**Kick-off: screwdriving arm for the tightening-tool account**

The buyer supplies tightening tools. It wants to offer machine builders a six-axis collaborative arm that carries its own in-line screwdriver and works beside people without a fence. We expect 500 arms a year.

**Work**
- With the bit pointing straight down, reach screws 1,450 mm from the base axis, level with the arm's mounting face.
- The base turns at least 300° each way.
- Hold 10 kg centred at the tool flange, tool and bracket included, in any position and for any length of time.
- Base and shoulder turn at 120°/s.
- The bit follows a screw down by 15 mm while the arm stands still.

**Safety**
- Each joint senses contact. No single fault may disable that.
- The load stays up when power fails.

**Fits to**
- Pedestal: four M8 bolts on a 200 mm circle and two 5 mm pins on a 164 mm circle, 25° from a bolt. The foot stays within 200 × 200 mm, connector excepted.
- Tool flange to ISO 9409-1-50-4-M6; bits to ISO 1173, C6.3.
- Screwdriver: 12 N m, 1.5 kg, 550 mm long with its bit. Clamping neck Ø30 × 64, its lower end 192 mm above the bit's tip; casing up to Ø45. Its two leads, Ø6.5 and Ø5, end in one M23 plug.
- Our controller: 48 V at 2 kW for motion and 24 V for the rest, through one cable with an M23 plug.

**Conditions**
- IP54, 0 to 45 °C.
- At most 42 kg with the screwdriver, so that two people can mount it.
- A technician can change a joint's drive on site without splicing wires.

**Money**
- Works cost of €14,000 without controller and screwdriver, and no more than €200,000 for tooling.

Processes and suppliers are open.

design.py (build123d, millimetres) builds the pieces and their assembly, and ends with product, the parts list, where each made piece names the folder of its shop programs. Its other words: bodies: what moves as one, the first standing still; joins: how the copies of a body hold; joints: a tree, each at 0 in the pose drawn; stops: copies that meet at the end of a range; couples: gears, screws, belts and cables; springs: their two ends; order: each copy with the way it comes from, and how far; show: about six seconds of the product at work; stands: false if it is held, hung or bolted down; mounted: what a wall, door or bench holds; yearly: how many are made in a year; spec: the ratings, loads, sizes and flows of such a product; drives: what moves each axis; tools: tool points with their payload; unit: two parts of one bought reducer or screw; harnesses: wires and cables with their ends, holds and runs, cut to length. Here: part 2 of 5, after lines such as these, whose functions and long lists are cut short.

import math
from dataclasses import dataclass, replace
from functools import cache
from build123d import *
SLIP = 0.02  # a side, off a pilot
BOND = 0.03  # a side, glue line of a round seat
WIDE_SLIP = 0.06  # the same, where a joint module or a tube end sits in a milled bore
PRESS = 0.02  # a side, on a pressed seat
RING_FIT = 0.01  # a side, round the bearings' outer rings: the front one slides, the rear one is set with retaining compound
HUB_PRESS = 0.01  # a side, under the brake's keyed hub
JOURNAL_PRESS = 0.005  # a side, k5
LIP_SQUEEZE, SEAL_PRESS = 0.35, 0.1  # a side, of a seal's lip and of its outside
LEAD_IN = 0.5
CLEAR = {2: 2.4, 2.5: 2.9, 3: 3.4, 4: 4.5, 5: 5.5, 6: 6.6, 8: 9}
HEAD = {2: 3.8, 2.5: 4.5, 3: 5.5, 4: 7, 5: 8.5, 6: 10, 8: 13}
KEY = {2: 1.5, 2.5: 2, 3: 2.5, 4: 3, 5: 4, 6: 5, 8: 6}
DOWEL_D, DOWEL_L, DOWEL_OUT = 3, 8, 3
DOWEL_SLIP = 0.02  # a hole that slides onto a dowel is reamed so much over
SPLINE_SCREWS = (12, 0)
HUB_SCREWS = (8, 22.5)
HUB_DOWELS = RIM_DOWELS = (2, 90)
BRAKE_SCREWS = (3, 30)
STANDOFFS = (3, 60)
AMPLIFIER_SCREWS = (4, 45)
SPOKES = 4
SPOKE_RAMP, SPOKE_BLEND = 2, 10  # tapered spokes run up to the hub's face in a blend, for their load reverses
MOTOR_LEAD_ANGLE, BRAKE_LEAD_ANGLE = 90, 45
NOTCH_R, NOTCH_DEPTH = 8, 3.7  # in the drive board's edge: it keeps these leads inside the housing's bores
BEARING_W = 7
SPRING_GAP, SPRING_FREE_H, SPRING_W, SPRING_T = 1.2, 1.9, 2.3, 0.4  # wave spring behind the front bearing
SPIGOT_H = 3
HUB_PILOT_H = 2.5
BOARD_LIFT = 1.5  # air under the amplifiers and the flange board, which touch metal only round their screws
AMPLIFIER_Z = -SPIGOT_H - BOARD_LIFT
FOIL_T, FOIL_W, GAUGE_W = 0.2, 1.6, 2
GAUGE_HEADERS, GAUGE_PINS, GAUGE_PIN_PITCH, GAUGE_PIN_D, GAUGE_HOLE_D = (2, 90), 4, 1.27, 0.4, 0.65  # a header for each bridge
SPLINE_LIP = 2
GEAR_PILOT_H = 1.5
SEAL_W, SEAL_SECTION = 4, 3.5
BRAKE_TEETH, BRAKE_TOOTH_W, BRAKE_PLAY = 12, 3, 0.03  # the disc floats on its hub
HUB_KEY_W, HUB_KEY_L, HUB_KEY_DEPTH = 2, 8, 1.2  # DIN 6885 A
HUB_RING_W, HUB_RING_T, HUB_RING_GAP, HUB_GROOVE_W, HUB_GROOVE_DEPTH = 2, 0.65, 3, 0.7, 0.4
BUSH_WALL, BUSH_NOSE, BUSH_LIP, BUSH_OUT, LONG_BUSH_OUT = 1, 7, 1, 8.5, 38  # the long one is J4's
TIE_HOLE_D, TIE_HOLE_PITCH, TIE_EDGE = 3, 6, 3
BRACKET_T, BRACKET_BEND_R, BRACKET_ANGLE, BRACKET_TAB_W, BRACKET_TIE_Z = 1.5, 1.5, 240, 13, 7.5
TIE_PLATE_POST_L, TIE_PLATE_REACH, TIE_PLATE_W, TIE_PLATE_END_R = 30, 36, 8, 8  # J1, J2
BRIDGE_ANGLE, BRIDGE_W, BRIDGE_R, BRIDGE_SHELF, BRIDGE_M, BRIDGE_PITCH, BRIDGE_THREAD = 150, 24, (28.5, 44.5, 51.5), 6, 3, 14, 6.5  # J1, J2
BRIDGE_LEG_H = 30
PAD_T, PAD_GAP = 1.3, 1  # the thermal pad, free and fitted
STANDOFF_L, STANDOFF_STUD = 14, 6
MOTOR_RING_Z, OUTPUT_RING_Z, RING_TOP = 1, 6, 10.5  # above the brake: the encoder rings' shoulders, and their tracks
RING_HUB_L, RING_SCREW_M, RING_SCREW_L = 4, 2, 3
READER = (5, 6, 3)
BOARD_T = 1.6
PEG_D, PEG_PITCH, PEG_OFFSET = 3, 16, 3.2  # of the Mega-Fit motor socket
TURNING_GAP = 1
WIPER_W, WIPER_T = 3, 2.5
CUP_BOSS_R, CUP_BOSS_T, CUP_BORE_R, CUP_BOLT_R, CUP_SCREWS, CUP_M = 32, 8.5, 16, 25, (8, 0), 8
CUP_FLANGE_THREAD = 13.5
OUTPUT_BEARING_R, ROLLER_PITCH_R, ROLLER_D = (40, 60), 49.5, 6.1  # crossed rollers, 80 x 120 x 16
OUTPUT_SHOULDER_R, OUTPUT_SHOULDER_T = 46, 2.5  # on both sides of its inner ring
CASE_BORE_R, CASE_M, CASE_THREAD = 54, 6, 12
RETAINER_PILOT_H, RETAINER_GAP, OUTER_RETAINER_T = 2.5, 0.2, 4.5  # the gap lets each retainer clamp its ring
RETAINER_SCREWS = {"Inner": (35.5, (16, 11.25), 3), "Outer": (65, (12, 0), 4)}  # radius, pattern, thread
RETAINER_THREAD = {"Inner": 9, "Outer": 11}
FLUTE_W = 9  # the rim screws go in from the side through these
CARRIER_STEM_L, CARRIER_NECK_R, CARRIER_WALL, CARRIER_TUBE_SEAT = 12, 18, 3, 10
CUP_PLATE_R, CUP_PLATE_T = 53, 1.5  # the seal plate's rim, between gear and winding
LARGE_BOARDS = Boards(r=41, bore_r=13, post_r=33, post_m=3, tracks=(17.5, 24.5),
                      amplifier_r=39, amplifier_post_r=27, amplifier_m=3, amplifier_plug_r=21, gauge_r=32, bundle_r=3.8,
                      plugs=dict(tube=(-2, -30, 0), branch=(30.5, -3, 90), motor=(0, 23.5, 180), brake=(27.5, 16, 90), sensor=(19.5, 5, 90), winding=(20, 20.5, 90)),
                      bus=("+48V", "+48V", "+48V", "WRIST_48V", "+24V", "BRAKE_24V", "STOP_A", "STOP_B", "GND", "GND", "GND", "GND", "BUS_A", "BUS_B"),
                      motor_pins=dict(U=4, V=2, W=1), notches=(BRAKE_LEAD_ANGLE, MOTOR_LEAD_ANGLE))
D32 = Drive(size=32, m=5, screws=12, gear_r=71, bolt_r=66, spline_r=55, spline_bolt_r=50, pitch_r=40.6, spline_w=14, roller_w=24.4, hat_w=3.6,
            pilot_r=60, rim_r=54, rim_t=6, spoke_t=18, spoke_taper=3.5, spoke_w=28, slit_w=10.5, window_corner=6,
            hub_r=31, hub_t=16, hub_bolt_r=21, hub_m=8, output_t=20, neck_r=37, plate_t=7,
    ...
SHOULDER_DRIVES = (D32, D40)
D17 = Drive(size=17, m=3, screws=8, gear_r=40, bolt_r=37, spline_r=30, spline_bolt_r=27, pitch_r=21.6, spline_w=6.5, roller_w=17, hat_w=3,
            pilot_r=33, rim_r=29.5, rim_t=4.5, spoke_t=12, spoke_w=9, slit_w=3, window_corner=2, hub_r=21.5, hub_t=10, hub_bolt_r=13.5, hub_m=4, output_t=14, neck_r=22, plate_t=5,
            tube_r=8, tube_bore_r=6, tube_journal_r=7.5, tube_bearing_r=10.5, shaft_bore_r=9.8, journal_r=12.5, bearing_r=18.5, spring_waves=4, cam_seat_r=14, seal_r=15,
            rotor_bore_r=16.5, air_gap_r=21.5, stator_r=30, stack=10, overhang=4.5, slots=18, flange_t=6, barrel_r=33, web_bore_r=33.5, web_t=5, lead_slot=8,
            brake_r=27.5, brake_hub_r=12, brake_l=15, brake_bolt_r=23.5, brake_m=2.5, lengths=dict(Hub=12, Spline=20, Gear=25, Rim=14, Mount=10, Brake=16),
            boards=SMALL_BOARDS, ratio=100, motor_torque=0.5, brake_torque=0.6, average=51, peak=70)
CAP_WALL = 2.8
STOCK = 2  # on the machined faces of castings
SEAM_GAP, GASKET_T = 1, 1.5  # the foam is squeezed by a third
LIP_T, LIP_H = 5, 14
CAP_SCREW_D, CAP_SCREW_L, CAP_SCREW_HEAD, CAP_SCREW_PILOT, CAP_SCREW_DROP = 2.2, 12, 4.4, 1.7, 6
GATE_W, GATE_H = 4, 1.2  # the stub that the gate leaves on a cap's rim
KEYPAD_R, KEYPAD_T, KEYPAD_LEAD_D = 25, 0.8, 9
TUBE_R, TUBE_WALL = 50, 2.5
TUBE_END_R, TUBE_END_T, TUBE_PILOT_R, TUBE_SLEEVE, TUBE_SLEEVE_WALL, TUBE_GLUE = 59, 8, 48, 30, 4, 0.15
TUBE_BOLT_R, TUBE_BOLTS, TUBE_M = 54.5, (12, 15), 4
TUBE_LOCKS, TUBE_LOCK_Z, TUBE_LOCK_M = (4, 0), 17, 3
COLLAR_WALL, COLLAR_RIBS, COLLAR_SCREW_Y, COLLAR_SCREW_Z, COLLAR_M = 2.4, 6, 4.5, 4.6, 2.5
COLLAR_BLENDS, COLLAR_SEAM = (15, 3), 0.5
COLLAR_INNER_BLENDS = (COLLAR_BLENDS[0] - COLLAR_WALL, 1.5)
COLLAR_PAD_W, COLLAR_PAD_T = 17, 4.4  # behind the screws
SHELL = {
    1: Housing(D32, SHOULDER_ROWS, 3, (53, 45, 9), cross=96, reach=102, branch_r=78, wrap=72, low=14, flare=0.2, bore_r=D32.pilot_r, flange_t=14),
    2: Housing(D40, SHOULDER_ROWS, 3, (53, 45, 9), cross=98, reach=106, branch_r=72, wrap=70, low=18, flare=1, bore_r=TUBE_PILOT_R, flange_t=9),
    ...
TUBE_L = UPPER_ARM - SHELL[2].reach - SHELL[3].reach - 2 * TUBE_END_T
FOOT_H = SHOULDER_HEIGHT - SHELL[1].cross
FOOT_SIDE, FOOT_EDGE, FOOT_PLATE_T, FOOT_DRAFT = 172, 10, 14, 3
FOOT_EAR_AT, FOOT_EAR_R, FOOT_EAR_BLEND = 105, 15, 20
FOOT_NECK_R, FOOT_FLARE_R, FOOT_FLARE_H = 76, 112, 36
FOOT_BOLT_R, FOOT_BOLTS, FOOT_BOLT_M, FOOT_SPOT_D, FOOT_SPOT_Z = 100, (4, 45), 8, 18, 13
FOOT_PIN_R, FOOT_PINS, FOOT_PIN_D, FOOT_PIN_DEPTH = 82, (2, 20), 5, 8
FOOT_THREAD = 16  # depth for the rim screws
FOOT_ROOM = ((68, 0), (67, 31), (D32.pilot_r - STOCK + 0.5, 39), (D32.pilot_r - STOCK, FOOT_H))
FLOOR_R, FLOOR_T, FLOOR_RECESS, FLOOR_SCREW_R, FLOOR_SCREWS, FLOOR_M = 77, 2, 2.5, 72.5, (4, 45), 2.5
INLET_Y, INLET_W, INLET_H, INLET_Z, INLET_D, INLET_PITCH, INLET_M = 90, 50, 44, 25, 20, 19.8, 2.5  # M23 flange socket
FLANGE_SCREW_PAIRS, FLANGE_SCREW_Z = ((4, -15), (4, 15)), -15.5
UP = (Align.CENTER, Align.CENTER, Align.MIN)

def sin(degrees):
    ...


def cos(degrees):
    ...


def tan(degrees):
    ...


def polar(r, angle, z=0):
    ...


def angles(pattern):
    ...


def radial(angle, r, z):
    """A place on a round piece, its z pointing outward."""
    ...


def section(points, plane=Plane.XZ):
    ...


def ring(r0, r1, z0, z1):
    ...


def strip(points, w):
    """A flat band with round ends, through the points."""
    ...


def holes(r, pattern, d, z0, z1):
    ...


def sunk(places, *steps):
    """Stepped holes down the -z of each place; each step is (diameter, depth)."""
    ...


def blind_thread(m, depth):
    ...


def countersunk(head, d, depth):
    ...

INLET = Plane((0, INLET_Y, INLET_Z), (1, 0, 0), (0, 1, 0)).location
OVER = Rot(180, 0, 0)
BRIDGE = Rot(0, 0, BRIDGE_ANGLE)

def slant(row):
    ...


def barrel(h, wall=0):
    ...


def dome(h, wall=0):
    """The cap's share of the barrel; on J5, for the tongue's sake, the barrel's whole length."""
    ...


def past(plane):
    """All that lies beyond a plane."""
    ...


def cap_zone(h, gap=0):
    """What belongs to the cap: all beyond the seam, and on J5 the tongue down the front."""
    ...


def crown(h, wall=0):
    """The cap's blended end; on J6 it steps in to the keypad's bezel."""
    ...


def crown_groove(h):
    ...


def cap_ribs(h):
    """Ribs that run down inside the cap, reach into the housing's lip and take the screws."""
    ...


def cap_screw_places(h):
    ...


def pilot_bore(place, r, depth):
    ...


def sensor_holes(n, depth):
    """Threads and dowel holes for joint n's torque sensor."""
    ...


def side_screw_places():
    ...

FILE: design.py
def foot_blank(below=0, above=0, front=0, cored=True):
    """The foot as cast, with stock on its three machined faces."""
    top, toe = FOOT_H + above, (FOOT_FLARE_R + FOOT_EDGE + 1, FOOT_PLATE_T - FOOT_EDGE)
    with BuildPart(mode=Mode.PRIVATE) as blank:
        with BuildSketch(Plane.XZ):
            with BuildLine():
                Bezier((FOOT_FLARE_R, FOOT_PLATE_T), (toe[0], FOOT_PLATE_T), toe)
                Polyline(toe, (toe[0], -below), (0, -below), (0, top),
                         (FOOT_NECK_R - above / (FOOT_H - FOOT_FLARE_H), top), (FOOT_NECK_R + 1, FOOT_FLARE_H))
                Bezier((FOOT_NECK_R + 1, FOOT_FLARE_H), (FOOT_NECK_R + 2, FOOT_PLATE_T + 2), (FOOT_FLARE_R, FOOT_PLATE_T))
            make_face()
        revolve(axis=Axis.Z)
        with BuildSketch(Plane.XY.offset(-STOCK)) as plan:
            RectangleRounded(FOOT_SIDE, FOOT_SIDE, FOOT_EAR_R)
            with PolarLocations(FOOT_EAR_AT, *FOOT_BOLTS):
                Circle(FOOT_EAR_R)
            fillet([v for v in plan.vertices() if math.isclose(max(abs(v.X), abs(v.Y)), FOOT_SIDE / 2)], FOOT_EAR_BLEND)
        extrude(amount=top + STOCK, taper=FOOT_DRAFT, mode=Mode.INTERSECT)
        with BuildSketch(Plane.XZ.offset(-FOOT_NECK_R + 10)) as boss:
            with Locations((0, -below)):
                Trapezoid(INLET_W + 2 * below * tan(5), INLET_H + below, 85, align=(Align.CENTER, Align.MIN))
            fillet(boss.vertices().group_by(Axis.Y)[-1], 8)
        extrude(amount=-(INLET_Y + 2 * front - FOOT_NECK_R + 10))
        add(past(Plane((0, INLET_Y + front, INLET_H), (1, 0, 0), (0, INLET_H + 5, front))), mode=Mode.SUBTRACT)
        if cored:
            room = [(FOOT_ROOM[0][0] + 0.1, -3), *FOOT_ROOM[1:], (FOOT_ROOM[-1][0] - 0.1, FOOT_H + 3)]
            revolve(section([(0, -3), *room, (0, FOOT_H + 3)]), Axis.Z, mode=Mode.SUBTRACT)
    return blank.part


def square(pitch):
    return [Pos(x * pitch / 2, y * pitch / 2, 0) for x, y in ((1, 1), (-1, 1), (-1, -1), (1, -1))]


def make_foot():
    with BuildPart() as part:
        add(foot_blank())
        pilot_bore(Pos(0, 0, FOOT_H), D32.pilot_r, 20)
        sensor_holes(1, FOOT_THREAD)
        holes(FOOT_BOLT_R, FOOT_BOLTS, CLEAR[FOOT_BOLT_M], 0, FOOT_H)
        with BuildSketch(Plane.XY.offset(FOOT_SPOT_Z)):
            with PolarLocations((FOOT_BOLT_R + FOOT_EAR_AT) / 2, *FOOT_BOLTS):
                SlotCenterToCenter(FOOT_EAR_AT - FOOT_BOLT_R, FOOT_SPOT_D)
        extrude(amount=FOOT_H, mode=Mode.SUBTRACT)
        holes(FOOT_PIN_R, FOOT_PINS, FOOT_PIN_D, 0, FOOT_PIN_DEPTH)
        Cylinder(FLOOR_R + 0.3, FLOOR_RECESS, align=UP, mode=Mode.SUBTRACT)
        sunk([Pos(polar(FLOOR_SCREW_R, a, FLOOR_RECESS)) * OVER for a in angles(FLOOR_SCREWS)], *blind_thread(FLOOR_M, 7))
        sunk([INLET], (INLET_D, 0), (INLET_D, 32))
        sunk([INLET * p for p in square(INLET_PITCH)], *blind_thread(INLET_M, 7))
    return part.part


def make_floor_plate():
    with BuildPart() as part:
        Cylinder(FLOOR_R, FLOOR_T, align=UP)
        sunk([Pos(polar(FLOOR_SCREW_R, a)) * OVER for a in angles(FLOOR_SCREWS)], *countersunk(2 * FLOOR_M, CLEAR[FLOOR_M], FLOOR_T))
    return part.part


# ================================================================ caps, collars and the upper-arm tube
def cap_outside(h):
    outside = dome(h).fuse(crown(h))
    return outside if h.drive is D17 else outside - crown_groove(h)


def cap_inside(h, wall=CAP_WALL):
    return dome(h, wall).fuse(crown(h, wall))


def cap_ribs_in(h):
    half_wall = cap_inside(h, CAP_WALL / 2)
    return [rib & half_wall for rib in cap_ribs(h)]


def gate_block(parting, start, length, width=GATE_W, height=GATE_H):
    with BuildPart(mode=Mode.PRIVATE) as part:
        with BuildSketch(parting):
            with Locations((-GATE_W - 1, start)):
                Rectangle(width, length, align=(Align.CENTER, Align.MIN))
        extrude(amount=height, taper=5)
    return part.part


def cap(n):
    h = SHELL[n]
    r = h.rows[h.seam][2]
    with BuildPart() as part:
        add(cap_outside(h))
        add(cap_zone(h, SEAM_GAP), mode=Mode.INTERSECT)
        add(cap_inside(h), mode=Mode.SUBTRACT)
        add(cap_ribs_in(h))
        add(gate_block(slant(h.rows[h.seam]).offset(SEAM_GAP), r - 2.4, 10) - past(Plane.XZ.offset(r + 0.3)))
        sunk(cap_screw_places(h), (CAP_SCREW_PILOT, 0), (CAP_SCREW_PILOT, 18))
        if n == 6:
            holes(0, (1, 0), KEYPAD_LEAD_D, h.rows[-1][0], h.rows[-1][0] + 30)
    return part.part


def gasket_axes(n):
    """Half axes of a cap gasket's outer and inner edge."""
    _, _, r, tilt = SHELL[n].rows[SHELL[n].seam]
    return [(edge / cos(tilt), edge) for edge in (r - 0.5, r - 4)]


def gasket(n):
    outer, inner = gasket_axes(n)
    with BuildPart() as part:
        with BuildSketch():
            Ellipse(*outer)
            Ellipse(*inner, mode=Mode.SUBTRACT)
        extrude(amount=GASKET_T)
    return part.part


def make_j5_bead():
    """Foam that is dispensed along the J5 housing's seam, round the tongue too."""
    h = SHELL[5]
    with BuildPart() as part:
        add(barrel(h, 0.5))
        add(cap_zone(h) - cap_zone(h, GASKET_T), mode=Mode.INTERSECT)
        add(barrel(h, CAP_WALL), mode=Mode.SUBTRACT)
        z, _, r, _ = h.rows[h.seam]
        holes(0, (1, 0), 2 * (r - h.lip_t), z - LIP_H, z + LIP_H)
    return part.part


def tube_lock_places():
    return [radial(a, TUBE_R - 0.2, TUBE_LOCK_Z) for a in angles(TUBE_LOCKS)]


def make_upper_arm_tube():
    with BuildPart() as part:
        revolve(ring(TUBE_R - TUBE_WALL, TUBE_R, 0, TUBE_L), Axis.Z)
        ends = (Pos(0, 0, -TUBE_END_T), Pos(0, 0, TUBE_L + TUBE_END_T) * OVER)
        sunk([end * place for end in ends for place in tube_lock_places()], *countersunk(2 * TUBE_LOCK_M, CLEAR[TUBE_LOCK_M], 4))
    return part.part


def collar_screw_places(r):
    return [Pos(0, y, 0) * radial(0, r, COLLAR_SCREW_Z) for y in (-COLLAR_SCREW_Y, COLLAR_SCREW_Y)]


def tube_end_profile():
    sleeve = TUBE_R - TUBE_WALL - TUBE_GLUE
    bore, top = TUBE_R - TUBE_WALL - TUBE_SLEEVE_WALL, TUBE_END_T + TUBE_SLEEVE
    return [(bore, -SPIGOT_H, LEAD_IN), (TUBE_PILOT_R - WIDE_SLIP, -SPIGOT_H, LEAD_IN), (TUBE_PILOT_R - WIDE_SLIP, 0), (TUBE_END_R, 0, 0.3), (TUBE_END_R, TUBE_END_T, LEAD_IN),
            (sleeve, TUBE_END_T), (sleeve, top, 1), (bore, top, LEAD_IN)]


def make_tube_end():
    with BuildPart() as part:
        revolve(section(tube_end_profile()), Axis.Z)
        holes(TUBE_BOLT_R, TUBE_BOLTS, CLEAR[TUBE_M], 0, TUBE_END_T)
        sunk(tube_lock_places(), (TUBE_LOCK_M, 0), (TUBE_LOCK_M, 9))
        sunk(collar_screw_places(TUBE_END_R), *blind_thread(COLLAR_M, 7))
    return part.part


def collar_profile(rows):
    (r0, z0), (r1, z1), (r2, z2) = rows
    return [(r0 - COLLAR_WALL, z0), (r0, z0), (r1, z1), (r2, z2), (TUBE_R + 0.2, z2), (TUBE_R + 0.3, z2 - COLLAR_WALL),
            (r2 - 1.4, z2 - COLLAR_WALL), (r1 - COLLAR_WALL, z1 - 0.8)]


def collar_blank(rows):
    (r0, z0), (r1, z1), (r2, z2) = rows
    with BuildPart(mode=Mode.PRIVATE) as rib:  # centres the collar on the tube end
        extrude(section([(TUBE_END_R + 0.2, z0), (r0 - 1, z0), (r1 - 1, z1), (TUBE_END_R - 0.1, z1 + (z2 - z1) * (r1 - 1 - TUBE_END_R) / (r1 - r2))]), amount=2, both=True)
        extrude(section([(-0.7, z0), (0.7, z0), (1, z2), (-1, z2)], Plane.YZ), amount=r0, both=True, mode=Mode.INTERSECT)
    half = COLLAR_PAD_W / 2
    with BuildPart(mode=Mode.PRIVATE) as pad:
        extrude(section([(r0 - COLLAR_PAD_T, z0), (r0 - 1.2, z0), (r1 - 1.2, z1), (r0 - COLLAR_PAD_T - 0.3, z1 + 2)]), amount=half + 1, both=True)
        extrude(section([(-half, z0), (half, z0), (half + 0.6, z2), (-half - 0.6, z2)], Plane.YZ), amount=r0, both=True, mode=Mode.INTERSECT)
    with BuildPart(mode=Mode.PRIVATE) as blank:
        profile = collar_profile(rows)
        revolve(section(profile, Plane.YZ), Axis.Z)
        for r, blend in zip((r1, r2, profile[-1][0], profile[-2][0]), COLLAR_BLENDS + COLLAR_INNER_BLENDS):
            fillet(blank.edges().filter_by(GeomType.CIRCLE).filter_by(lambda e: math.isclose(e.radius, r)), blend)
        add(pad.part)
        with PolarLocations(0, COLLAR_RIBS):
            add(rib.part)
        seam = [(r0 - COLLAR_SEAM, z0), (r0 + 1, z0), (r0 + 1, z2), (TUBE_R, z2), (TUBE_R, z2 - COLLAR_SEAM), (r2 - 2 * COLLAR_SEAM, z2 - COLLAR_SEAM), (r1 - COLLAR_SEAM, z1)]
        extrude(section(seam), amount=COLLAR_SEAM, both=True, mode=Mode.SUBTRACT)
    return blank.part


def collar_head_r(rows):
    return rows[0][0] - 1.4


def collar(rows):
    with BuildPart() as part:
        add(collar_blank(rows))
        sunk(collar_screw_places(collar_head_r(rows)), *countersunk(2 * COLLAR_M, CLEAR[COLLAR_M], 4))
    return part.part


# ================================================================ made pieces of a joint module
def spoke_root(d):
    return d.hub_r - 0.5, d.z_spoke


def torque_sensor_profile(d):
    pilot, hub, floor = d.tube_r + 1, spoke_root(d)[0], d.hub_t - HUB_PILOT_H - 0.3
    face = (hub - SPOKE_RAMP, d.hub_t) if d.spoke_taper else (hub, d.hub_t, 0.3)
    inner, outer = (d.boards.amplifier_post_r + side * (d.boards.amplifier_m / 2 + 1) for side in (-1, 1))  # of the amplifier's seats
    return [(d.bush_r, -SPIGOT_H, 0.3), (inner, -SPIGOT_H), (inner, AMPLIFIER_Z), (outer, AMPLIFIER_Z), (outer, -SPIGOT_H), (d.pilot_r - WIDE_SLIP, -SPIGOT_H, LEAD_IN),
            (d.pilot_r - WIDE_SLIP, 0), (d.gear_r, 0, 0.3), (d.gear_r, d.rim_t, LEAD_IN), (d.pilot_r + 0.5, d.rim_t), (d.pilot_r + 0.5, d.z_spoke - d.spoke_taper, 0.3),
            spoke_root(d), face, (pilot, d.hub_t, 0.3), (pilot, floor), (d.bush_r, floor)]


def sensor_windows(d):
    """Four windows between the spokes, and a slit in each spoke."""
    with BuildSketch() as sketch:
        Circle(d.rim_r)
        Circle(d.hub_r, mode=Mode.SUBTRACT)
        with PolarLocations(d.rim_r / 2, SPOKES):
            Rectangle(d.rim_r + 2, d.spoke_w, mode=Mode.SUBTRACT)
        fillet(sketch.vertices(), d.window_corner)
        with PolarLocations((d.hub_r + d.rim_r) / 2, SPOKES):
            SlotOverall(round(0.7 * (d.rim_r - d.hub_r)), d.slit_w)
    return sketch.sketch


def hub_seat_z(d):
    return d.hub_m - 1


def relief_w(b):
    """Of the two slots across the sensor's hub, which leave a seat round each of the amplifier's screws."""
    return 2 * round(b.amplifier_post_r * cos(AMPLIFIER_SCREWS[1]) - b.amplifier_m / 2 - 1, 1)


def hub_dowel_depth(d):
    """Of the holes in the sensor's hub."""
    return d.dowel()[1] / 2 + 1


def torque_sensor(d):
    with BuildPart() as part:
        revolve(section(torque_sensor_profile(d)), Axis.Z)
        if d.spoke_taper:
            fillet(part.edges().filter_by(GeomType.CIRCLE).filter_by(lambda e: math.isclose(e.radius, spoke_root(d)[0])), SPOKE_BLEND)
        with BuildSketch(Plane.XY.offset(AMPLIFIER_Z)):
            for turn in (0, 90):
                Rectangle(2 * d.hub_r, relief_w(d.boards), rotation=turn)
        extrude(amount=BOARD_LIFT, mode=Mode.SUBTRACT)
        extrude(Pos(0, 0, -SPIGOT_H) * sensor_windows(d), amount=d.spoke_t, mode=Mode.SUBTRACT)
        holes(d.hub_bolt_r, HUB_SCREWS, CLEAR[d.hub_m], 0, d.hub_t)
        holes(d.hub_bolt_r, HUB_SCREWS, HEAD[d.hub_m] + 0.5, -SPIGOT_H, hub_seat_z(d))
        holes(d.hub_bolt_r, HUB_DOWELS, d.m + DOWEL_SLIP, d.hub_t - hub_dowel_depth(d), d.hub_t)
        holes(d.bolt_r, d.rim_screws, CLEAR[d.m], 0, d.rim_t)
        holes(d.bolt_r, RIM_DOWELS, d.m + DOWEL_SLIP, 0, d.rim_t)
        sunk([Pos(polar(d.boards.amplifier_post_r, a, AMPLIFIER_Z)) * OVER for a in angles(AMPLIFIER_SCREWS)], *blind_thread(d.boards.amplifier_m, 5.5))
        if d is D17:
            for pattern in FLANGE_SCREW_PAIRS:
                holes(d.bolt_r, pattern, d.m, 0, d.rim_t)
    return part.part


def output_flange_profile(d):
    front, floor, lip = d.hub_t - HUB_PILOT_H, d.z_spline - BEARING_W - SPRING_GAP, d.z_spline + SPLINE_LIP
    pilot, boss, seat = d.tube_r + 1 - SLIP, d.neck_r, d.tube_r - 0.5
    return [(d.tube_bore_r, front, 0.3), (pilot, front, LEAD_IN), (pilot, d.hub_t), (boss, d.hub_t, 0.3), (boss, d.z_spline - d.plate_t),
            (d.spline_r + 2, d.z_spline - d.plate_t, 0.3), (d.spline_r + 2, lip, 0.3), (d.spline_r + SLIP, lip, LEAD_IN), (d.spline_r + SLIP, d.z_spline),
            (d.bearing_r + RING_FIT, d.z_spline, LEAD_IN), (d.bearing_r + RING_FIT, floor),
            (seat, floor, LEAD_IN), (seat, cable_tube_ends(d)[0]), (d.tube_bore_r, cable_tube_ends(d)[0])]


def output_flange(d):
    with BuildPart() as part:
        revolve(section(output_flange_profile(d)), Axis.Z)
        holes(d.hub_bolt_r, HUB_SCREWS, d.hub_m, d.hub_t, d.z_spline)
        holes(d.hub_bolt_r, HUB_DOWELS, d.m, d.hub_t, d.z_spline)
        holes(d.spline_bolt_r, SPLINE_SCREWS, CLEAR[d.m], d.hub_t, d.z_spline)
    return part.part


def cup_flange_profile(d):
    front, back, floor = d.hub_t - HUB_PILOT_H, d.z_roller + d.roller_w, d.z_carrier - CARRIER_STEM_L - 1
    pilot, boss, journal, spigot, seat = d.tube_r + 1 - SLIP, d.hub_r - 0.5, OUTPUT_BEARING_R[0] - RING_FIT, CUP_BORE_R - RING_FIT, d.tube_r - 0.5
    return [(d.tube_bore_r, front, 0.3), (pilot, front, LEAD_IN), (pilot, d.hub_t), (boss, d.hub_t, 0.3), (boss, d.z_retainer), (journal, d.z_retainer, LEAD_IN), (journal, back),
            (OUTPUT_SHOULDER_R, back, 0.3), (OUTPUT_SHOULDER_R, back + OUTPUT_SHOULDER_T, 0.3), (CUP_BOSS_R, back + OUTPUT_SHOULDER_T), (CUP_BOSS_R, d.z_output), (spigot, d.z_output),
            (spigot, d.z_carrier, LEAD_IN), (seat, d.z_carrier, LEAD_IN), (seat, floor), (d.tube_bore_r, floor, 0.3)]


def cup_flange(d):
    """It runs in the output bearing, between the sensor's hub and the cup's boss. Its holes are blind, and keep the grease in."""
    with BuildPart() as part:
        revolve(section(cup_flange_profile(d)), Axis.Z)
        sunk(circle(d.hub_bolt_r, HUB_SCREWS, d.hub_t, OVER), *blind_thread(d.hub_m, CUP_FLANGE_THREAD))
        sunk(circle(CUP_BOLT_R, CUP_SCREWS, d.z_output), *blind_thread(CUP_M, CUP_FLANGE_THREAD))
        holes(d.hub_bolt_r, HUB_DOWELS, d.m, d.hub_t, d.hub_t + hub_dowel_depth(d))
        r, pattern, m = RETAINER_SCREWS["Inner"]
        sunk(circle(r, pattern, d.z_retainer, OVER), *blind_thread(m, RETAINER_THREAD["Inner"]))
    return part.part


def bearing_carrier_profile(d):
    tip, floor, tube = d.z_carrier - CARRIER_STEM_L, d.z_spline - BEARING_W - SPRING_GAP, cable_tube_ends(d)[0]
    seat, outside = d.tube_r - 0.5, d.bearing_r + CARRIER_WALL
    return [(d.tube_bore_r, tip, 0.3), (seat + PRESS, tip, LEAD_IN), (seat + PRESS, d.z_carrier), (CARRIER_NECK_R, d.z_carrier, 0.3), (CARRIER_NECK_R, floor - CARRIER_WALL),
            (outside, floor - CARRIER_WALL, 0.3), (outside, d.z_spline, 0.3), (d.bearing_r + RING_FIT, d.z_spline, LEAD_IN), (d.bearing_r + RING_FIT, floor),
            (seat, floor, LEAD_IN), (seat, tube), (d.tube_bore_r, tube)]


def bearing_carrier(d):
    """Pressed into the output flange over the cup's screws, it holds the motor shaft's front bearing and the cable tube."""
    with BuildPart() as part:
        revolve(section(bearing_carrier_profile(d)), Axis.Z)
    return part.part

def flute_end_z(d):
    return d.rim_t + d.lengths["Rim"] + d.m + 2


def flutes(d):
    with BuildSketch() as sketch:
        with PolarLocations(d.gear_r, *d.rim_screws):
            SlotCenterToCenter(2 * (d.gear_r - d.bolt_r), FLUTE_W)
    return sketch.sketch


def gear_case_profile(d):
    seat, outside, back, lip = OUTPUT_BEARING_R[1] + RING_FIT, d.gear_r - WIDE_SLIP, d.z_roller + d.roller_w, d.z_spline + SPLINE_LIP
    return [(seat, d.z_retainer, LEAD_IN), (outside, d.z_retainer, 0.3), (outside, lip, LEAD_IN), (d.spline_r + RING_FIT, lip, LEAD_IN), (d.spline_r + RING_FIT, d.z_spline),
            (CASE_BORE_R, d.z_spline, LEAD_IN), (CASE_BORE_R, back, 0.3), (seat, back)]


def gear_case(d):
    """It centres the output bearing's outer ring on the circular spline."""
    with BuildPart() as part:
        revolve(section(gear_case_profile(d)), Axis.Z)
        extrude(flutes(d), amount=flute_end_z(d), mode=Mode.SUBTRACT)
        holes(d.bolt_r, d.rim_screws, CLEAR[d.m] + 0.5, flute_end_z(d), d.z_motor)
        sunk(circle(d.spline_bolt_r, SPLINE_SCREWS, d.z_spline), *blind_thread(CASE_M, CASE_THREAD))
        r, pattern, m = RETAINER_SCREWS["Outer"]
        sunk(circle(r, pattern, d.z_retainer, OVER), *blind_thread(m, RETAINER_THREAD["Outer"]))
    return part.part


def retainer_front_z(d, which):
    return d.z_roller - (OUTPUT_SHOULDER_T if which == "Inner" else OUTER_RETAINER_T)


def retainer_seat_z(d, which):
    return retainer_front_z(d, which) + RETAINER_SCREWS[which][2] + 0.2


def retainer_profile(d, which):
    front, back = retainer_front_z(d, which), d.z_retainer - RETAINER_GAP
    if which == "Inner":
        heel, pilot, lip = d.hub_r, OUTPUT_BEARING_R[0] - WIDE_SLIP, OUTPUT_SHOULDER_R
    else:
        heel, pilot, lip = d.gear_r - WIDE_SLIP, OUTPUT_BEARING_R[1] + WIDE_SLIP, CASE_BORE_R
    return [(lip, front, 0.3), (heel, front, 0.3), (heel, back, 0.3), (pilot, back, 0.3), (pilot, d.z_roller), (lip, d.z_roller, 0.3)]


def retainer(d, which):
    """It clamps one ring of the output bearing against its shoulder."""
    r, pattern, m = RETAINER_SCREWS[which]
    with BuildPart() as part:
        revolve(section(retainer_profile(d, which)), Axis.Z)
        holes(r, pattern, CLEAR[m], 0, d.z_retainer)
        holes(r, pattern, HEAD[m] + 0.5, 0, retainer_seat_z(d, which))
        if which == "Outer":
            extrude(flutes(d), amount=d.z_retainer, mode=Mode.SUBTRACT)
    return part.part


def cable_tube_ends(d):
    return d.z_spline - BEARING_W - CARRIER_TUBE_SEAT if d.cup_l else d.hub_t - 1, d.z_board + BOARD_T + 1.4


def cable_tube_profile(d):
    (start, end), seat, journal, ring_seat = cable_tube_ends(d), d.tube_r - 0.5 + PRESS, d.tube_journal_r - RING_FIT, d.output_ring_r - RING_FIT
    front, back, shoulder = d.z_spline - BEARING_W, d.z_tube_bearing - 1, d.z_rings + OUTPUT_RING_Z
    return [(d.tube_bore_r, start), (seat, start, 0.3), (seat, front), (d.tube_r, front), (d.tube_r, back), (journal, back), (journal, shoulder, 0.1), (ring_seat, shoulder),
            (ring_seat, end, 0.2), (d.tube_bore_r, end, 0.4)]


def cable_tube(d):
    """Pressed into the output flange, or on J2 into the bearing's carrier; its rear end runs in a ball bearing in the motor shaft, and passes the drive board without touching it."""
    with BuildPart() as part:
        revolve(section(cable_tube_profile(d)), Axis.Z)
    return part.part


def cable_bush_profile(d, out):
    bore, seat, collar_r = d.bush_r - BUSH_WALL, d.bush_r + PRESS, d.bush_r + BUSH_LIP
    return [(bore, -BUSH_NOSE, 0.4), (seat, -BUSH_NOSE, 0.3), (seat, 0), (collar_r, 0), (collar_r, out, 0.3), (bore, out, 0.8)]


def tie_holes(place):
    return [place * Pos(0, side * TIE_HOLE_PITCH / 2, 0) for side in (-1, 1)]


def bush_tie_holes(d, out):
    return tie_holes(radial(180, d.bush_r + BUSH_LIP, out - TIE_EDGE))


def cable_bush(d, out=BUSH_OUT):
    """Pressed into the sensor's hub, it leads the harness through the amplifier. J3 to J6 tie the harness to it through two holes."""
    with BuildPart() as part:
        revolve(section(cable_bush_profile(d, out)), Axis.Z)
        if d is not D32:
            sunk(bush_tie_holes(d, out), (TIE_HOLE_D, 0), (TIE_HOLE_D, d.bush_r))
    return part.part


def bracket_z(d):
    return d.z_board + BOARD_T + STANDOFF_L


def bracket_bend_x(b):
    return b.bundle_r + BRACKET_T + BRACKET_BEND_R


def bracket_foot(b):
    w, spread = 2 * b.post_m + 1, 180 / STANDOFFS[0]
    bar = bracket_bend_x(b) + 0.5 + w / 2
    left, right = ([polar(r, angle) for r in (b.post_r, bar / cos(spread))] for angle in (spread, -spread))
    with BuildSketch() as sketch:
        add(strip([*left, *right[::-1]], w))
        with Locations((bracket_bend_x(b), 0)):
            Rectangle(w / 2, BRACKET_TAB_W, align=(Align.MIN, Align.CENTER))
        with Locations(left[0], right[0]):
            Circle(CLEAR[b.post_m] / 2, mode=Mode.SUBTRACT)
    return sketch.sketch


def tie_bracket(b):
    """It stands on two of the drive board's posts, and holds the harness on the joint's axis."""
    bend = BRACKET_T + BRACKET_BEND_R
    with BuildPart() as part:
        extrude(bracket_foot(b), amount=BRACKET_T)
        with BuildSketch(Plane.XZ):
            with Locations((bracket_bend_x(b), bend)):
                Circle(bend)
                Circle(BRACKET_BEND_R, mode=Mode.SUBTRACT)
                Rectangle(bend, bend, align=Align.MAX, mode=Mode.INTERSECT)
            with Locations((b.bundle_r, bend)):
                Rectangle(BRACKET_T, BRACKET_TIE_Z + TIE_EDGE - bend, align=Align.MIN)
        extrude(amount=BRACKET_TAB_W / 2, both=True)
        fillet(part.edges().filter_by(Axis.X).group_by(Axis.Z)[-1], TIE_EDGE)
        sunk(tie_holes(radial(0, b.bundle_r + BRACKET_T, BRACKET_TIE_Z)), (TIE_HOLE_D, 0), (TIE_HOLE_D, BRACKET_T))
    return part.part


def tie_plate_z():
    """Of the face that the harness lies on."""
    return AMPLIFIER_Z - BOARD_T - TIE_PLATE_POST_L


def tie_plate_outline():
    b, end = LARGE_BOARDS, Pos(TIE_PLATE_REACH, 0, 0)
    left, right = (polar(b.amplifier_post_r, side * AMPLIFIER_SCREWS[1]) for side in (1, -1))
    with BuildSketch() as sketch:
        add(strip([left, end.position, right], TIE_PLATE_W))
        with Locations(end):
            Circle(TIE_PLATE_END_R)
        with Locations(left, right):
            Circle(CLEAR[b.amplifier_m] / 2, mode=Mode.SUBTRACT)
        with Locations(*tie_holes(end)):
            Circle(TIE_HOLE_D / 2, mode=Mode.SUBTRACT)
    return sketch.sketch


def make_tie_plate():
    """It holds the thick harness of J1 and J2 far enough from the rear tie for a full turn each way."""
    with BuildPart() as part:
        extrude(tie_plate_outline(), amount=BRACKET_T)
    return part.part


def bridge_top():
    return D32.z_board - PAD_GAP


def bridge_screw_places(z):
    return [Pos((BRIDGE_R[1] + BRIDGE_R[2]) / 2, side * BRIDGE_PITCH / 2, z) for side in (-1, 1)]


def heat_bridge_profile():
    (inner, leg, outer), top, seat = BRIDGE_R, bridge_top(), D32.z_brake + BRIDGE_LEG_H
    return [(leg, D32.z_brake), (outer, D32.z_brake), (outer, seat), (leg - 1, seat), (leg - 1, top), (inner, top), (inner, top - BRIDGE_SHELF), (leg, top - BRIDGE_SHELF)]


def make_heat_bridge():
    """It leads the heat of the shoulder drives' transistors past the brake into the motor housing."""
    with BuildPart() as part:
        extrude(section(heat_bridge_profile()), amount=BRIDGE_W / 2, both=True)
        sunk(bridge_screw_places(D32.z_brake + BRIDGE_LEG_H), (CLEAR[BRIDGE_M], 0), (CLEAR[BRIDGE_M], BRIDGE_LEG_H))
    return part.part


def shaft_seats(d):
    """(radius, from, to) of front bearing, wave generator, seal, rotor, collar, shoulder, rear bearing, brake and encoder."""
    radii = [d.journal_r + JOURNAL_PRESS, d.cam_seat_r + PRESS, d.seal_r, d.rotor_bore_r - BOND, d.rotor_bore_r + 1.5, d.journal_r + 1.5, d.journal_r + JOURNAL_PRESS,
             d.brake_hub_r + HUB_PRESS, d.motor_ring_r - RING_FIT]
    steps = [d.z_spline - BEARING_W, d.z_spline, d.z_cam, d.z_stack - 1, d.z_stack_end, d.z_stack_end + 2, d.z_bearing, d.z_pilot - 0.3, d.z_rings + MOTOR_RING_Z,
             d.z_rings + MOTOR_RING_Z + RING_HUB_L]
    return list(zip(radii, steps, steps[1:]))


def motor_shaft_profile(d, stock=0):
    seats, points, bore = shaft_seats(d), [], d.tube_bearing_r - JOURNAL_PRESS - stock
    for k, (r, z0, z1) in enumerate(seats):
        r += 0 if k in (4, 5) else stock
        points += [(r, z0, 0.3 + stock / 2) if k <= 4 else (r, z0), (r, z1, 0.2 + stock / 2) if k >= 4 else (r, z1)]
    return [(d.shaft_bore_r, seats[0][1], 0.3), *points, (bore, seats[-1][2], 0.3 + stock / 2), (bore, d.z_tube_bearing), (d.shaft_bore_r, d.z_tube_bearing)]


def key_place(d):
    """The keyway's floor, in the middle of the brake's hub."""
    return radial(0, d.brake_hub_r - HUB_KEY_DEPTH, (d.z_pilot + d.z_hub_end) / 2)


def keyway(d):
    with BuildSketch(Plane(key_place(d))) as sketch:
        SlotOverall(HUB_KEY_L, HUB_KEY_W)
    return sketch.sketch


def motor_shaft(d):
    with BuildPart() as part:
        revolve(section(motor_shaft_profile(d)), Axis.Z)
        revolve(ring(d.brake_hub_r - HUB_GROOVE_DEPTH, d.journal_r, d.z_hub_end, d.z_hub_end + HUB_GROOVE_W), Axis.Z, mode=Mode.SUBTRACT)
        extrude(keyway(d), amount=HUB_KEY_W, mode=Mode.SUBTRACT)
    return part.part


def motor_housing_mouth(d):
    """From the seal plate's seat outward: a lip round a cup gear's circular spline, or a pilot in a hat's flange."""
    if d.cup_l:
        front, lip = d.z_motor - SPLINE_LIP, d.spline_r + RING_FIT
        return [(CUP_PLATE_R, d.z_plate), (CUP_PLATE_R, d.z_motor, 0.3), (lip, d.z_motor), (lip, front, LEAD_IN), (d.gear_r - WIDE_SLIP, front, 0.3)]
    front = d.z_motor - GEAR_PILOT_H
    return [(d.stator_r + 1, d.z_plate), (d.stator_r + 1, front, 0.3), (d.pilot_r - SLIP, front, LEAD_IN), (d.pilot_r - SLIP, d.z_motor), (d.gear_r - WIDE_SLIP, d.z_motor, 0.3)]


def motor_housing_profile(d):
    """The rear bearing locates the shaft: its outer ring is shut in between this shoulder and the brake's pilot."""
    seat, bore, land = d.bearing_r + RING_FIT, d.stator_r + BOND, d.z_web + d.web_t
    return [(seat, d.z_bearing), (d.bearing_r - 1.5, d.z_bearing), (d.bearing_r - 1.5, d.z_wall, 0.3), (d.stator_r - 1, d.z_wall), (d.stator_r - 1, d.z_stack_end),
            (bore, d.z_stack_end), (bore, d.z_plate, 0.3), *motor_housing_mouth(d), (d.gear_r - WIDE_SLIP, d.z_web, LEAD_IN),
            (d.web_bore_r - WIDE_SLIP, d.z_web), (d.web_bore_r - WIDE_SLIP, land, 0.2), (d.barrel_r, land), (d.barrel_r, d.z_brake, LEAD_IN), (seat, d.z_brake, 0.3)]


def lead_slot(d):
    """The notch in the motor housing's rear corner by which the phase leads leave."""
    with BuildSketch(Plane.XY.offset(d.z_wall - 3)) as sketch:
        with Locations(polar(d.stator_r + 11, MOTOR_LEAD_ANGLE)):
            SlotOverall(40, d.lead_slot, rotation=MOTOR_LEAD_ANGLE)
    return sketch.sketch


def case_seat_z(d):
    return d.z_web - CASE_M - 0.4


def motor_housing(d):
    with BuildPart() as part:
        revolve(section(motor_housing_profile(d)), Axis.Z)
        if d.cup_l:
            holes(d.spline_bolt_r, SPLINE_SCREWS, CLEAR[CASE_M], d.z_motor, d.z_web)
            holes(d.spline_bolt_r, SPLINE_SCREWS, HEAD[CASE_M] + 1, case_seat_z(d), d.z_web)
            for pattern in (d.mount_screws, d.rim_screws, d.mount_dowel):
                holes(d.bolt_r, pattern, CLEAR[d.m] + 0.5, d.z_motor - SPLINE_LIP, d.z_motor)
        else:
            holes(d.bolt_r, d.gear_screws, d.m, d.z_motor, d.z_web)
        holes(d.bolt_r, d.mount_screws, d.m, d.z_motor, d.z_web)
        holes(d.bolt_r, d.rim_screws, CLEAR[d.m] + 0.5, d.z_motor, d.z_web)
        holes(d.bolt_r, d.mount_dowel, DOWEL_D, d.z_motor, d.z_web)
        holes(d.brake_bolt_r, BRAKE_SCREWS, d.brake_m, d.z_wall, d.z_brake)
        extrude(lead_slot(d), amount=20, mode=Mode.SUBTRACT)
        if d is D17:
            sunk(side_screw_places(), *blind_thread(d.m, 21.5))
        if d in SHOULDER_DRIVES:
            sunk([BRIDGE * p for p in bridge_screw_places(d.z_brake)], *blind_thread(BRIDGE_M, BRIDGE_THREAD))
    return part.part


def seal_plate_profile(d):
    front, back, bore, rim = d.z_seal, d.z_seal + SEAL_W + 1, d.seal_r + SEAL_SECTION, (CUP_PLATE_R if d.cup_l else d.stator_r + 1) - 2 * BOND
    hub = d.air_gap_r - 1  # on J2 it reaches in under the winding
    behind = [(rim, d.z_plate, 0.3), (hub, d.z_plate), (hub, back, LEAD_IN)] if d.cup_l else [(rim, back, LEAD_IN)]
    return [(bore - 1.5, back - 1), (bore, back - 1), (bore, front, LEAD_IN), (rim, front, 0.3), *behind, (bore - 1.5, back)]


def seal_plate(d):
    with BuildPart() as part:
        revolve(section(seal_plate_profile(d)), Axis.Z)
    return part.part


def round_board(r, bore_r, post_r, pattern, m):
    with BuildPart() as part:
        Cylinder(r, BOARD_T, align=UP)
        if bore_r:
            Hole(bore_r)
        holes(post_r, pattern, m + 0.2, 0, BOARD_T)
    return part.part


def notch_centres(b):
    return [polar(b.r + NOTCH_R - NOTCH_DEPTH, angle) for angle in b.notches]


def drive_board(b):
    with BuildPart() as part:
        add(round_board(b.r, b.bore_r, b.post_r, STANDOFFS, b.post_m))
        with Locations(*notch_centres(b)):
            Hole(NOTCH_R)
        if b is LARGE_BOARDS:
            x, y, _ = b.plugs["motor"]
            with Locations((x, y + PEG_OFFSET)), GridLocations(PEG_PITCH, 1, 2, 1):
                Hole(PEG_D / 2)
    return part.part


def gauge_pins(b):
    return [Rot(0, 0, a) * Pos(b.gauge_r, (k - (GAUGE_PINS - 1) / 2) * GAUGE_PIN_PITCH) for a in angles(GAUGE_HEADERS) for k in range(GAUGE_PINS)]


def amplifier_board(b):
    with BuildPart() as part:
        add(round_board(b.amplifier_r, b.bore_r, b.amplifier_post_r, AMPLIFIER_SCREWS, b.amplifier_m))
        with Locations(*gauge_pins(b)):
            Hole(GAUGE_HOLE_D / 2)
    return part.part


# ================================================================ bought pieces of a joint module
def plain_ring(r0, r1, z0, z1):
    with BuildPart() as part:
        revolve(ring(r0, r1, z0, z1), Axis.Z)
    return part.part


def circular_spline(d):
    with BuildPart() as part:
        revolve(section([(d.pitch_r + 0.1, d.z_spline), (d.spline_r, d.z_spline, LEAD_IN), (d.spline_r, d.z_roller), (d.pitch_r + 0.1, d.z_roller)]), Axis.Z)
        holes(d.spline_bolt_r, SPLINE_SCREWS, CLEAR[d.m], d.z_spline, d.z_roller)
    return part.part


def flexspline(d):
    """A hat: toothed sleeve, diaphragm and flange."""
    with BuildPart() as part:
        revolve(section([(d.pitch_r - 0.8, d.z_spline + 1), (d.pitch_r, d.z_spline + 1), (d.pitch_r, d.z_hat + 0.3), (d.pilot_r, d.z_hat + 0.3), (d.pilot_r, d.z_hat),
                         (d.gear_r - SLIP, d.z_hat), (d.gear_r - SLIP, d.z_motor), (d.pilot_r, d.z_motor, LEAD_IN), (d.pilot_r, d.z_hat + 0.9), (d.pitch_r - 0.8, d.z_hat + 0.9)]), Axis.Z)
        holes(d.bolt_r, d.gear_screws, CLEAR[d.m], d.z_hat, d.z_motor)
        holes(d.bolt_r, d.rim_screws, CLEAR[d.m] + 0.5, d.z_hat, d.z_motor)
    return part.part


def wave_generator(d):
    """The cam with its thin ball bearing, drawn round."""
    front, back, race = d.z_spline + 1, d.z_cam, 0.85 * d.pitch_r
    with BuildPart() as part:
        revolve(section([(d.cam_seat_r, front), (d.pitch_r - 0.9, front), (d.pitch_r - 0.9, back), (d.cam_seat_r, back, LEAD_IN)]), Axis.Z)
        for z in (front, back - 1):
            revolve(ring(race - 1.2, race + 1.2, z, z + 1), Axis.Z, mode=Mode.SUBTRACT)
    return part.part


def raceway(d, side):
    r, middle, vee = d.spline_r + 1 + 0.1 * side, d.z_roller + d.roller_w / 2, d.roller_w / 7
    return [(r, d.z_roller), (r, middle - vee), (r + vee, middle), (r, middle + vee), (r, d.z_hat - (0.5 if side < 0 else 0))]


def crossed_roller_inner(d):
    with BuildPart() as part:
        revolve(section([(d.pitch_r + 1.2, d.z_roller), *raceway(d, -1), (d.pitch_r + 1.2, d.z_hat - 0.5)]), Axis.Z)
        holes(d.spline_bolt_r, SPLINE_SCREWS, d.m, d.z_roller, d.z_roller + 12)
    return part.part


def crossed_roller_outer(d):
    with BuildPart() as part:
        revolve(section([(d.gear_r - SLIP, d.z_roller), (d.gear_r - SLIP, d.z_hat), *raceway(d, 1)[::-1]]), Axis.Z)
        holes(d.bolt_r, d.gear_screws, CLEAR[d.m], d.z_roller, d.z_hat)
        holes(d.bolt_r, d.rim_screws, CLEAR[d.m] + 0.5, d.z_roller, d.z_hat)
    return part.part


def cup_circular_spline(d):
    """The rim screws' driver passes through the notches in its edge."""
    with BuildPart() as part:
        revolve(section([(d.pitch_r + 0.1, d.z_spline), (d.spline_r, d.z_spline, LEAD_IN), (d.spline_r, d.z_motor, LEAD_IN), (d.pitch_r + 0.1, d.z_motor)]), Axis.Z)
        holes(d.spline_bolt_r, SPLINE_SCREWS, CLEAR[CASE_M], d.z_spline, d.z_motor)
        holes(d.bolt_r, d.rim_screws, CLEAR[d.m] + 0.5, d.z_spline, d.z_motor)
    return part.part


def cup_flexspline(d):
    """Boss, diaphragm and toothed sleeve."""
    front, back, boss = d.z_output + 0.6, d.z_output + 1.2, d.z_output + CUP_BOSS_T
    with BuildPart() as part:
        revolve(section([(CUP_BORE_R, d.z_output, LEAD_IN), (CUP_BOSS_R, d.z_output), (CUP_BOSS_R, front), (d.pitch_r, front, 4), (d.pitch_r, d.z_motor),
                         (d.pitch_r - 0.8, d.z_motor, LEAD_IN), (d.pitch_r - 0.8, back, 3.6), (CUP_BOSS_R, back), (CUP_BOSS_R, boss), (CUP_BORE_R, boss)]), Axis.Z)
        holes(CUP_BOLT_R, CUP_SCREWS, CLEAR[CUP_M], d.z_output, boss)
    return part.part


def roller_track(d, gap):
    """The rollers are drawn as a ridge of the inner ring, in the outer ring's groove."""
    r, middle, vee = ROLLER_PITCH_R + gap, d.z_roller + d.roller_w / 2, ROLLER_D * sin(45)
    return [(r, d.z_roller), (r, middle - vee), (r + vee, middle), (r, middle + vee), (r, d.z_roller + d.roller_w)]


def output_bearing_ring(d, which):
    r, gap = (OUTPUT_BEARING_R[0], -0.1) if which == "Inner" else (OUTPUT_BEARING_R[1], 0.1)
    with BuildPart() as part:
        revolve(section([(r, d.z_roller, 0.8), *roller_track(d, gap), (r, d.z_roller + d.roller_w, 0.8)]), Axis.Z)
    return part.part


def ball_track(bore_r, outer_r, w, play):
    """The balls are drawn as a ridge of the outer ring, in the inner ring's groove."""
    r, ridge = bore_r + (outer_r - bore_r) / 3 + play, (outer_r - bore_r) / 7
    return [(r, 0), (r, w / 3), (r - ridge, w / 3 + 0.2), (r - ridge, 2 * w / 3 - 0.2), (r, 2 * w / 3), (r, w)]


def bearing_inner(bore_r, outer_r, w):
    with BuildPart() as part:
        revolve(section([(bore_r, 0, w / 20), *ball_track(bore_r, outer_r, w, 0), (bore_r, w, w / 20)]), Axis.Z)
    return part.part


def bearing_outer(bore_r, outer_r, w):
    with BuildPart() as part:
        revolve(section([(outer_r, 0, w / 20), (outer_r, w, w / 20), *ball_track(bore_r, outer_r, w, 0.05)[::-1]]), Axis.Z)
    return part.part


def wave_spring(d):
    """Its crests are drawn into the floor and the outer ring that they press on."""
    middle, swing = d.z_spline - BEARING_W - (SPRING_GAP + SPRING_T) / 2, (SPRING_FREE_H - SPRING_T) / 2
    edges = [Edge.make_spline([Vector(polar(r, a, middle - swing * cos(d.spring_waves * a))) for a in angles((8 * d.spring_waves, 0))], periodic=True)
             for r in (d.bearing_r - 0.2, d.bearing_r - 0.2 - SPRING_W)]
    with BuildPart() as part:
        extrude(Face.make_surface_from_curves(*edges), amount=SPRING_T, dir=(0, 0, 1))
    return part.part


def shaft_seal(d):
    z, r, lip, outside = d.z_seal, d.seal_r, d.seal_r - LIP_SQUEEZE, d.seal_r + SEAL_SECTION + SEAL_PRESS
    with BuildPart() as part:
        revolve(section([(lip, z + 0.5), (r + 1, z + 0.5), (r + 1.8, z + 2.8), (r + 2.4, z + 2.8), (r + 2.4, z), (outside, z),
                         (outside, z + SEAL_W, 0.4), (r + 1, z + SEAL_W), (lip, z + 1.2)]), Axis.Z)
    return part.part


def stator_stack(d):
    with BuildPart() as part:
        with BuildSketch(Plane.XY.offset(d.z_stack)):
            Circle(d.stator_r)
            Circle(d.air_gap_r, mode=Mode.SUBTRACT)
            with PolarLocations((d.air_gap_r + d.stator_r) / 2 - 1, d.slots):
                Rectangle(d.stator_r - d.air_gap_r - 4, 4, mode=Mode.SUBTRACT)
        extrude(amount=d.stack)
        chamfer(part.edges().filter_by(GeomType.CIRCLE).group_by(SortBy.RADIUS)[-1], 0.3)
    return part.part


def stator_winding(d):
    with BuildPart() as part:
        with BuildSketch(Plane.XY.offset(d.z_stack)):
            with PolarLocations((d.air_gap_r + d.stator_r) / 2 - 1, d.slots):
                Rectangle(d.stator_r - d.air_gap_r - 4.2, 3.8)
        extrude(amount=d.stack)
        for z in (d.z_stack - d.overhang, d.z_stack_end):
            revolve(ring(d.air_gap_r + 0.5, d.stator_r - 2, z, z + d.overhang), Axis.Z)
    return part.part


def rotor(d):
    with BuildPart() as part:
        revolve(section([(d.rotor_bore_r, d.z_stack), (d.air_gap_r - 0.6, d.z_stack), (d.air_gap_r - 0.6, d.z_stack_end), (d.rotor_bore_r, d.z_stack_end, LEAD_IN)]), Axis.Z)
    return part.part


def brake_disc_r(d):
    return d.brake_bolt_r - d.brake_m


def brake_seat_z(d):
    return d.z_rings - d.brake_m - 1


def brake_body(d):
    """Friction plate, armature and coil body, with the disc's room between the first two; the plate's pilot enters the bearing's bore."""
    bore, pilot = d.journal_r + 3.5, d.bearing_r - SLIP
    with BuildPart() as part:
        revolve(section([(bore, d.z_pilot), (pilot, d.z_pilot, 0.3), (pilot, d.z_brake), (d.brake_r, d.z_brake), (d.brake_r, d.z_rings), (bore, d.z_rings)]), Axis.Z)
        revolve(ring(0, brake_disc_r(d) + 0.5, d.z_brake + 2, d.z_brake + 5.2), Axis.Z, mode=Mode.SUBTRACT)
        revolve(ring(d.brake_r - 1, d.brake_r, d.z_brake + 2, d.z_brake + 5.2), Axis.Z, mode=Mode.SUBTRACT)
        holes(d.brake_bolt_r, BRAKE_SCREWS, CLEAR[d.brake_m], d.z_brake, d.z_rings)
        holes(d.brake_bolt_r, BRAKE_SCREWS, HEAD[d.brake_m] + 0.7, brake_seat_z(d), d.z_rings)
        holes(d.boards.post_r, STANDOFFS, d.boards.post_m, d.z_rings - STANDOFF_STUD - 1.5, d.z_rings)
    return part.part


def brake_spline(d, play):
    with BuildSketch(Plane.XY.offset(d.z_brake)) as sketch:
        Circle(d.journal_r + 2.8 + play)
        with PolarLocations(d.journal_r + 2.8, BRAKE_TEETH, 180 / BRAKE_TEETH):
            Rectangle(2 - 2 * play, BRAKE_TOOTH_W - 2 * play, mode=Mode.SUBTRACT)
    return sketch.sketch


def brake_hub(d):
    """A key drives it. It stops on the rear bearing's inner ring, and a retaining ring keeps both on the shaft's shoulder."""
    with BuildPart() as part:
        extrude(brake_spline(d, 0), amount=d.z_hub_end - d.z_brake)
        revolve(ring(0, d.journal_r + 1.5, d.z_pilot, d.z_brake), Axis.Z)
        pilot_bore(Pos(0, 0, d.z_pilot) * OVER, d.brake_hub_r, d.z_hub_end - d.z_pilot)
        extrude(ring(0, d.brake_hub_r + HUB_KEY_W / 2, d.z_pilot, d.z_hub_end), amount=HUB_KEY_W / 2, both=True, mode=Mode.SUBTRACT)
    return part.part


def brake_key():
    with BuildPart() as part:
        with BuildSketch():
            SlotOverall(HUB_KEY_L, HUB_KEY_W)
        extrude(amount=HUB_KEY_W)
    return part.part


def hub_retaining_ring(d):
    floor = d.brake_hub_r - HUB_GROOVE_DEPTH
    with BuildPart() as part:
        revolve(ring(floor, floor + HUB_RING_W, d.z_hub_end, d.z_hub_end + HUB_RING_T), Axis.Z)
        with Locations((-floor, 0, d.z_hub_end)):  # its gap lies opposite the key
            Box(3 * HUB_RING_W, HUB_RING_GAP, HUB_RING_T, align=UP, mode=Mode.SUBTRACT)
    return part.part


def brake_disc(d):
    with BuildPart() as part:
        revolve(ring(0, brake_disc_r(d), d.z_brake + 2.1, d.z_brake + 5.1), Axis.Z)
        extrude(brake_spline(d, BRAKE_PLAY), amount=d.brake_l, mode=Mode.SUBTRACT)
    return part.part


def ring_screw_place(d, which):
    """The set screw of the motor's or the output's encoder ring; its tip bears on the ring's seat."""
    r, z = (d.motor_ring_r, MOTOR_RING_Z) if which == "Motor" else (d.output_ring_r, OUTPUT_RING_Z)
    return radial(0, r - RING_FIT + RING_SCREW_L, d.z_rings + z + RING_HUB_L / 2)


def ring_screw_hole(d, which):
    sunk([ring_screw_place(d, which)], (RING_SCREW_M, -20), (RING_SCREW_M, RING_SCREW_L + 1))


def ring_outside_r(b, which):
    return b.tracks[1] + 2.5 if which == "Motor" else sum(b.tracks) / 2 - 0.4


def motor_encoder_ring(d):
    """It stops on the shaft's shoulder. A key reaches the output ring's set screw through its rim."""
    z, top, outside, recess = d.z_rings + MOTOR_RING_Z, d.z_rings + RING_TOP, ring_outside_r(d.boards, "Motor"), ring_outside_r(d.boards, "Output") + 0.8
    with BuildPart() as part:
        revolve(section([(d.motor_ring_r, z), (outside, z), (outside, top), (recess, top), (recess, z + RING_HUB_L), (d.motor_ring_r, z + RING_HUB_L)]), Axis.Z)
        ring_screw_hole(d, "Motor")
        ring_screw_hole(d, "Output")
    return part.part


def output_encoder_ring(d):
    """The cable tube's shoulder sets its read gap. It tells which turn the motor is in; the motor's ring gives the fine angle."""
    with BuildPart() as part:
        revolve(ring(d.output_ring_r, ring_outside_r(d.boards, "Output"), d.z_rings + OUTPUT_RING_Z, d.z_rings + RING_TOP), Axis.Z)
        ring_screw_hole(d, "Output")
    return part.part


def gauge_foil(d):
    """A polyimide ring whose fingers fold over both flanks of each spoke. The gauges lie at the hub's end of the flanks, half way down:
    there torque strains them most and tilt least. Opposite spokes make one bridge, whose header passes through the amplifier."""
    flank, r = d.spoke_w / 2, d.boards.gauge_r
    root = math.sqrt((d.hub_r + d.window_corner) ** 2 - (flank + d.window_corner) ** 2) + 0.1
    with BuildPart() as part:
        with BuildSketch(Plane.XY.offset(-SPIGOT_H)):
            Circle(r + FOIL_W / 2)
            with PolarLocations(0, SPOKES):
                Rectangle(root + GAUGE_W, 2 * (flank + FOIL_T), align=(Align.MIN, Align.CENTER))
            Circle(r - FOIL_W / 2, mode=Mode.SUBTRACT)
        extrude(amount=-FOIL_T)
        with BuildSketch(Plane.XY.offset(-SPIGOT_H)):
            with PolarLocations(root + GAUGE_W / 2, SPOKES), GridLocations(1, 2 * flank + FOIL_T, 1, 2):
                Rectangle(GAUGE_W, FOIL_T)
        extrude(amount=(d.spoke_t + GAUGE_W) / 2)
        with Locations((0, 0, AMPLIFIER_Z)), PolarLocations(r, *GAUGE_HEADERS):
            Box(1.2, GAUGE_PINS * GAUGE_PIN_PITCH, BOARD_LIFT - FOIL_T, align=UP)
        with Locations((0, 0, AMPLIFIER_Z - BOARD_T - 1)), Locations(*gauge_pins(d.boards)):
            Cylinder(GAUGE_PIN_D / 2, BOARD_T + 1, align=UP)
    return part.part


def wiper_ring(d):
    lip, outside = d.gear_r - LIP_SQUEEZE, d.gear_r + WIPER_T + SEAL_PRESS
    with BuildPart() as part:
        revolve(section([(lip, 0.5), (outside, 0.5), (outside, TURNING_GAP + WIPER_W, 0.4), (d.gear_r + 0.8, TURNING_GAP + WIPER_W), (lip, 1.5)]), Axis.Z)
    return part.part


def make_thermal_pad():
    with BuildPart() as part:
        extrude(ring(BRIDGE_R[0], LARGE_BOARDS.r, bridge_top(), bridge_top() + PAD_T), amount=BRIDGE_W / 2, both=True)
    return part.part


def make_encoder_reader():
    with BuildPart() as part:
        Box(*READER, align=UP)
    return part.part


# ================================================================ fasteners
def cap_screw(m, length):
    with BuildPart() as part:
        revolve(section([(0, -length), (m / 2, -length, 0.12 * m), (m / 2, 0), (HEAD[m] / 2, 0), (HEAD[m] / 2, m, 0.08 * m), (0, m)]), Axis.Z)
        with BuildSketch(Plane.XY.offset(m)):
            RegularPolygon(KEY[m] / 2, 6, major_radius=False)
        extrude(amount=-0.55 * m, mode=Mode.SUBTRACT)
    return part.part


def flat_screw(m, length):
    with BuildPart() as part:
        revolve(section([(0, -length), (m / 2, -length, 0.12 * m), (m / 2, -m / 2), (m, 0), (0, 0)]), Axis.Z)
        with BuildSketch():
            RegularPolygon(m / 3, 6, major_radius=False)
        extrude(amount=-0.5 * m, mode=Mode.SUBTRACT)
    return part.part


def dowel(d, length):
    with BuildPart() as part:
        Cylinder(d / 2, length, align=UP)
        chamfer(part.edges().filter_by(GeomType.CIRCLE), 0.1 * d)
    return part.part


def set_screw(m, length):
    with BuildPart() as part:
        revolve(section([(0, -length), (m / 2, -length, 0.12 * m), (m / 2, 0), (0, 0)]), Axis.Z)
        with BuildSketch():
            RegularPolygon(0.225 * m, 6, major_radius=False)
        extrude(amount=-0.6 * m, mode=Mode.SUBTRACT)
    return part.part


def standoff(m, length=STANDOFF_L):
    with BuildPart() as part:
        with BuildSketch():
            RegularPolygon((m + 2.5) / 2, 6, major_radius=False, rotation=30)
        extrude(amount=length)
        revolve(ring(0, m / 2, -STANDOFF_STUD, 0), Axis.Z)
        holes(0, (1, 0), m, length - STANDOFF_STUD, length)
    return part.part
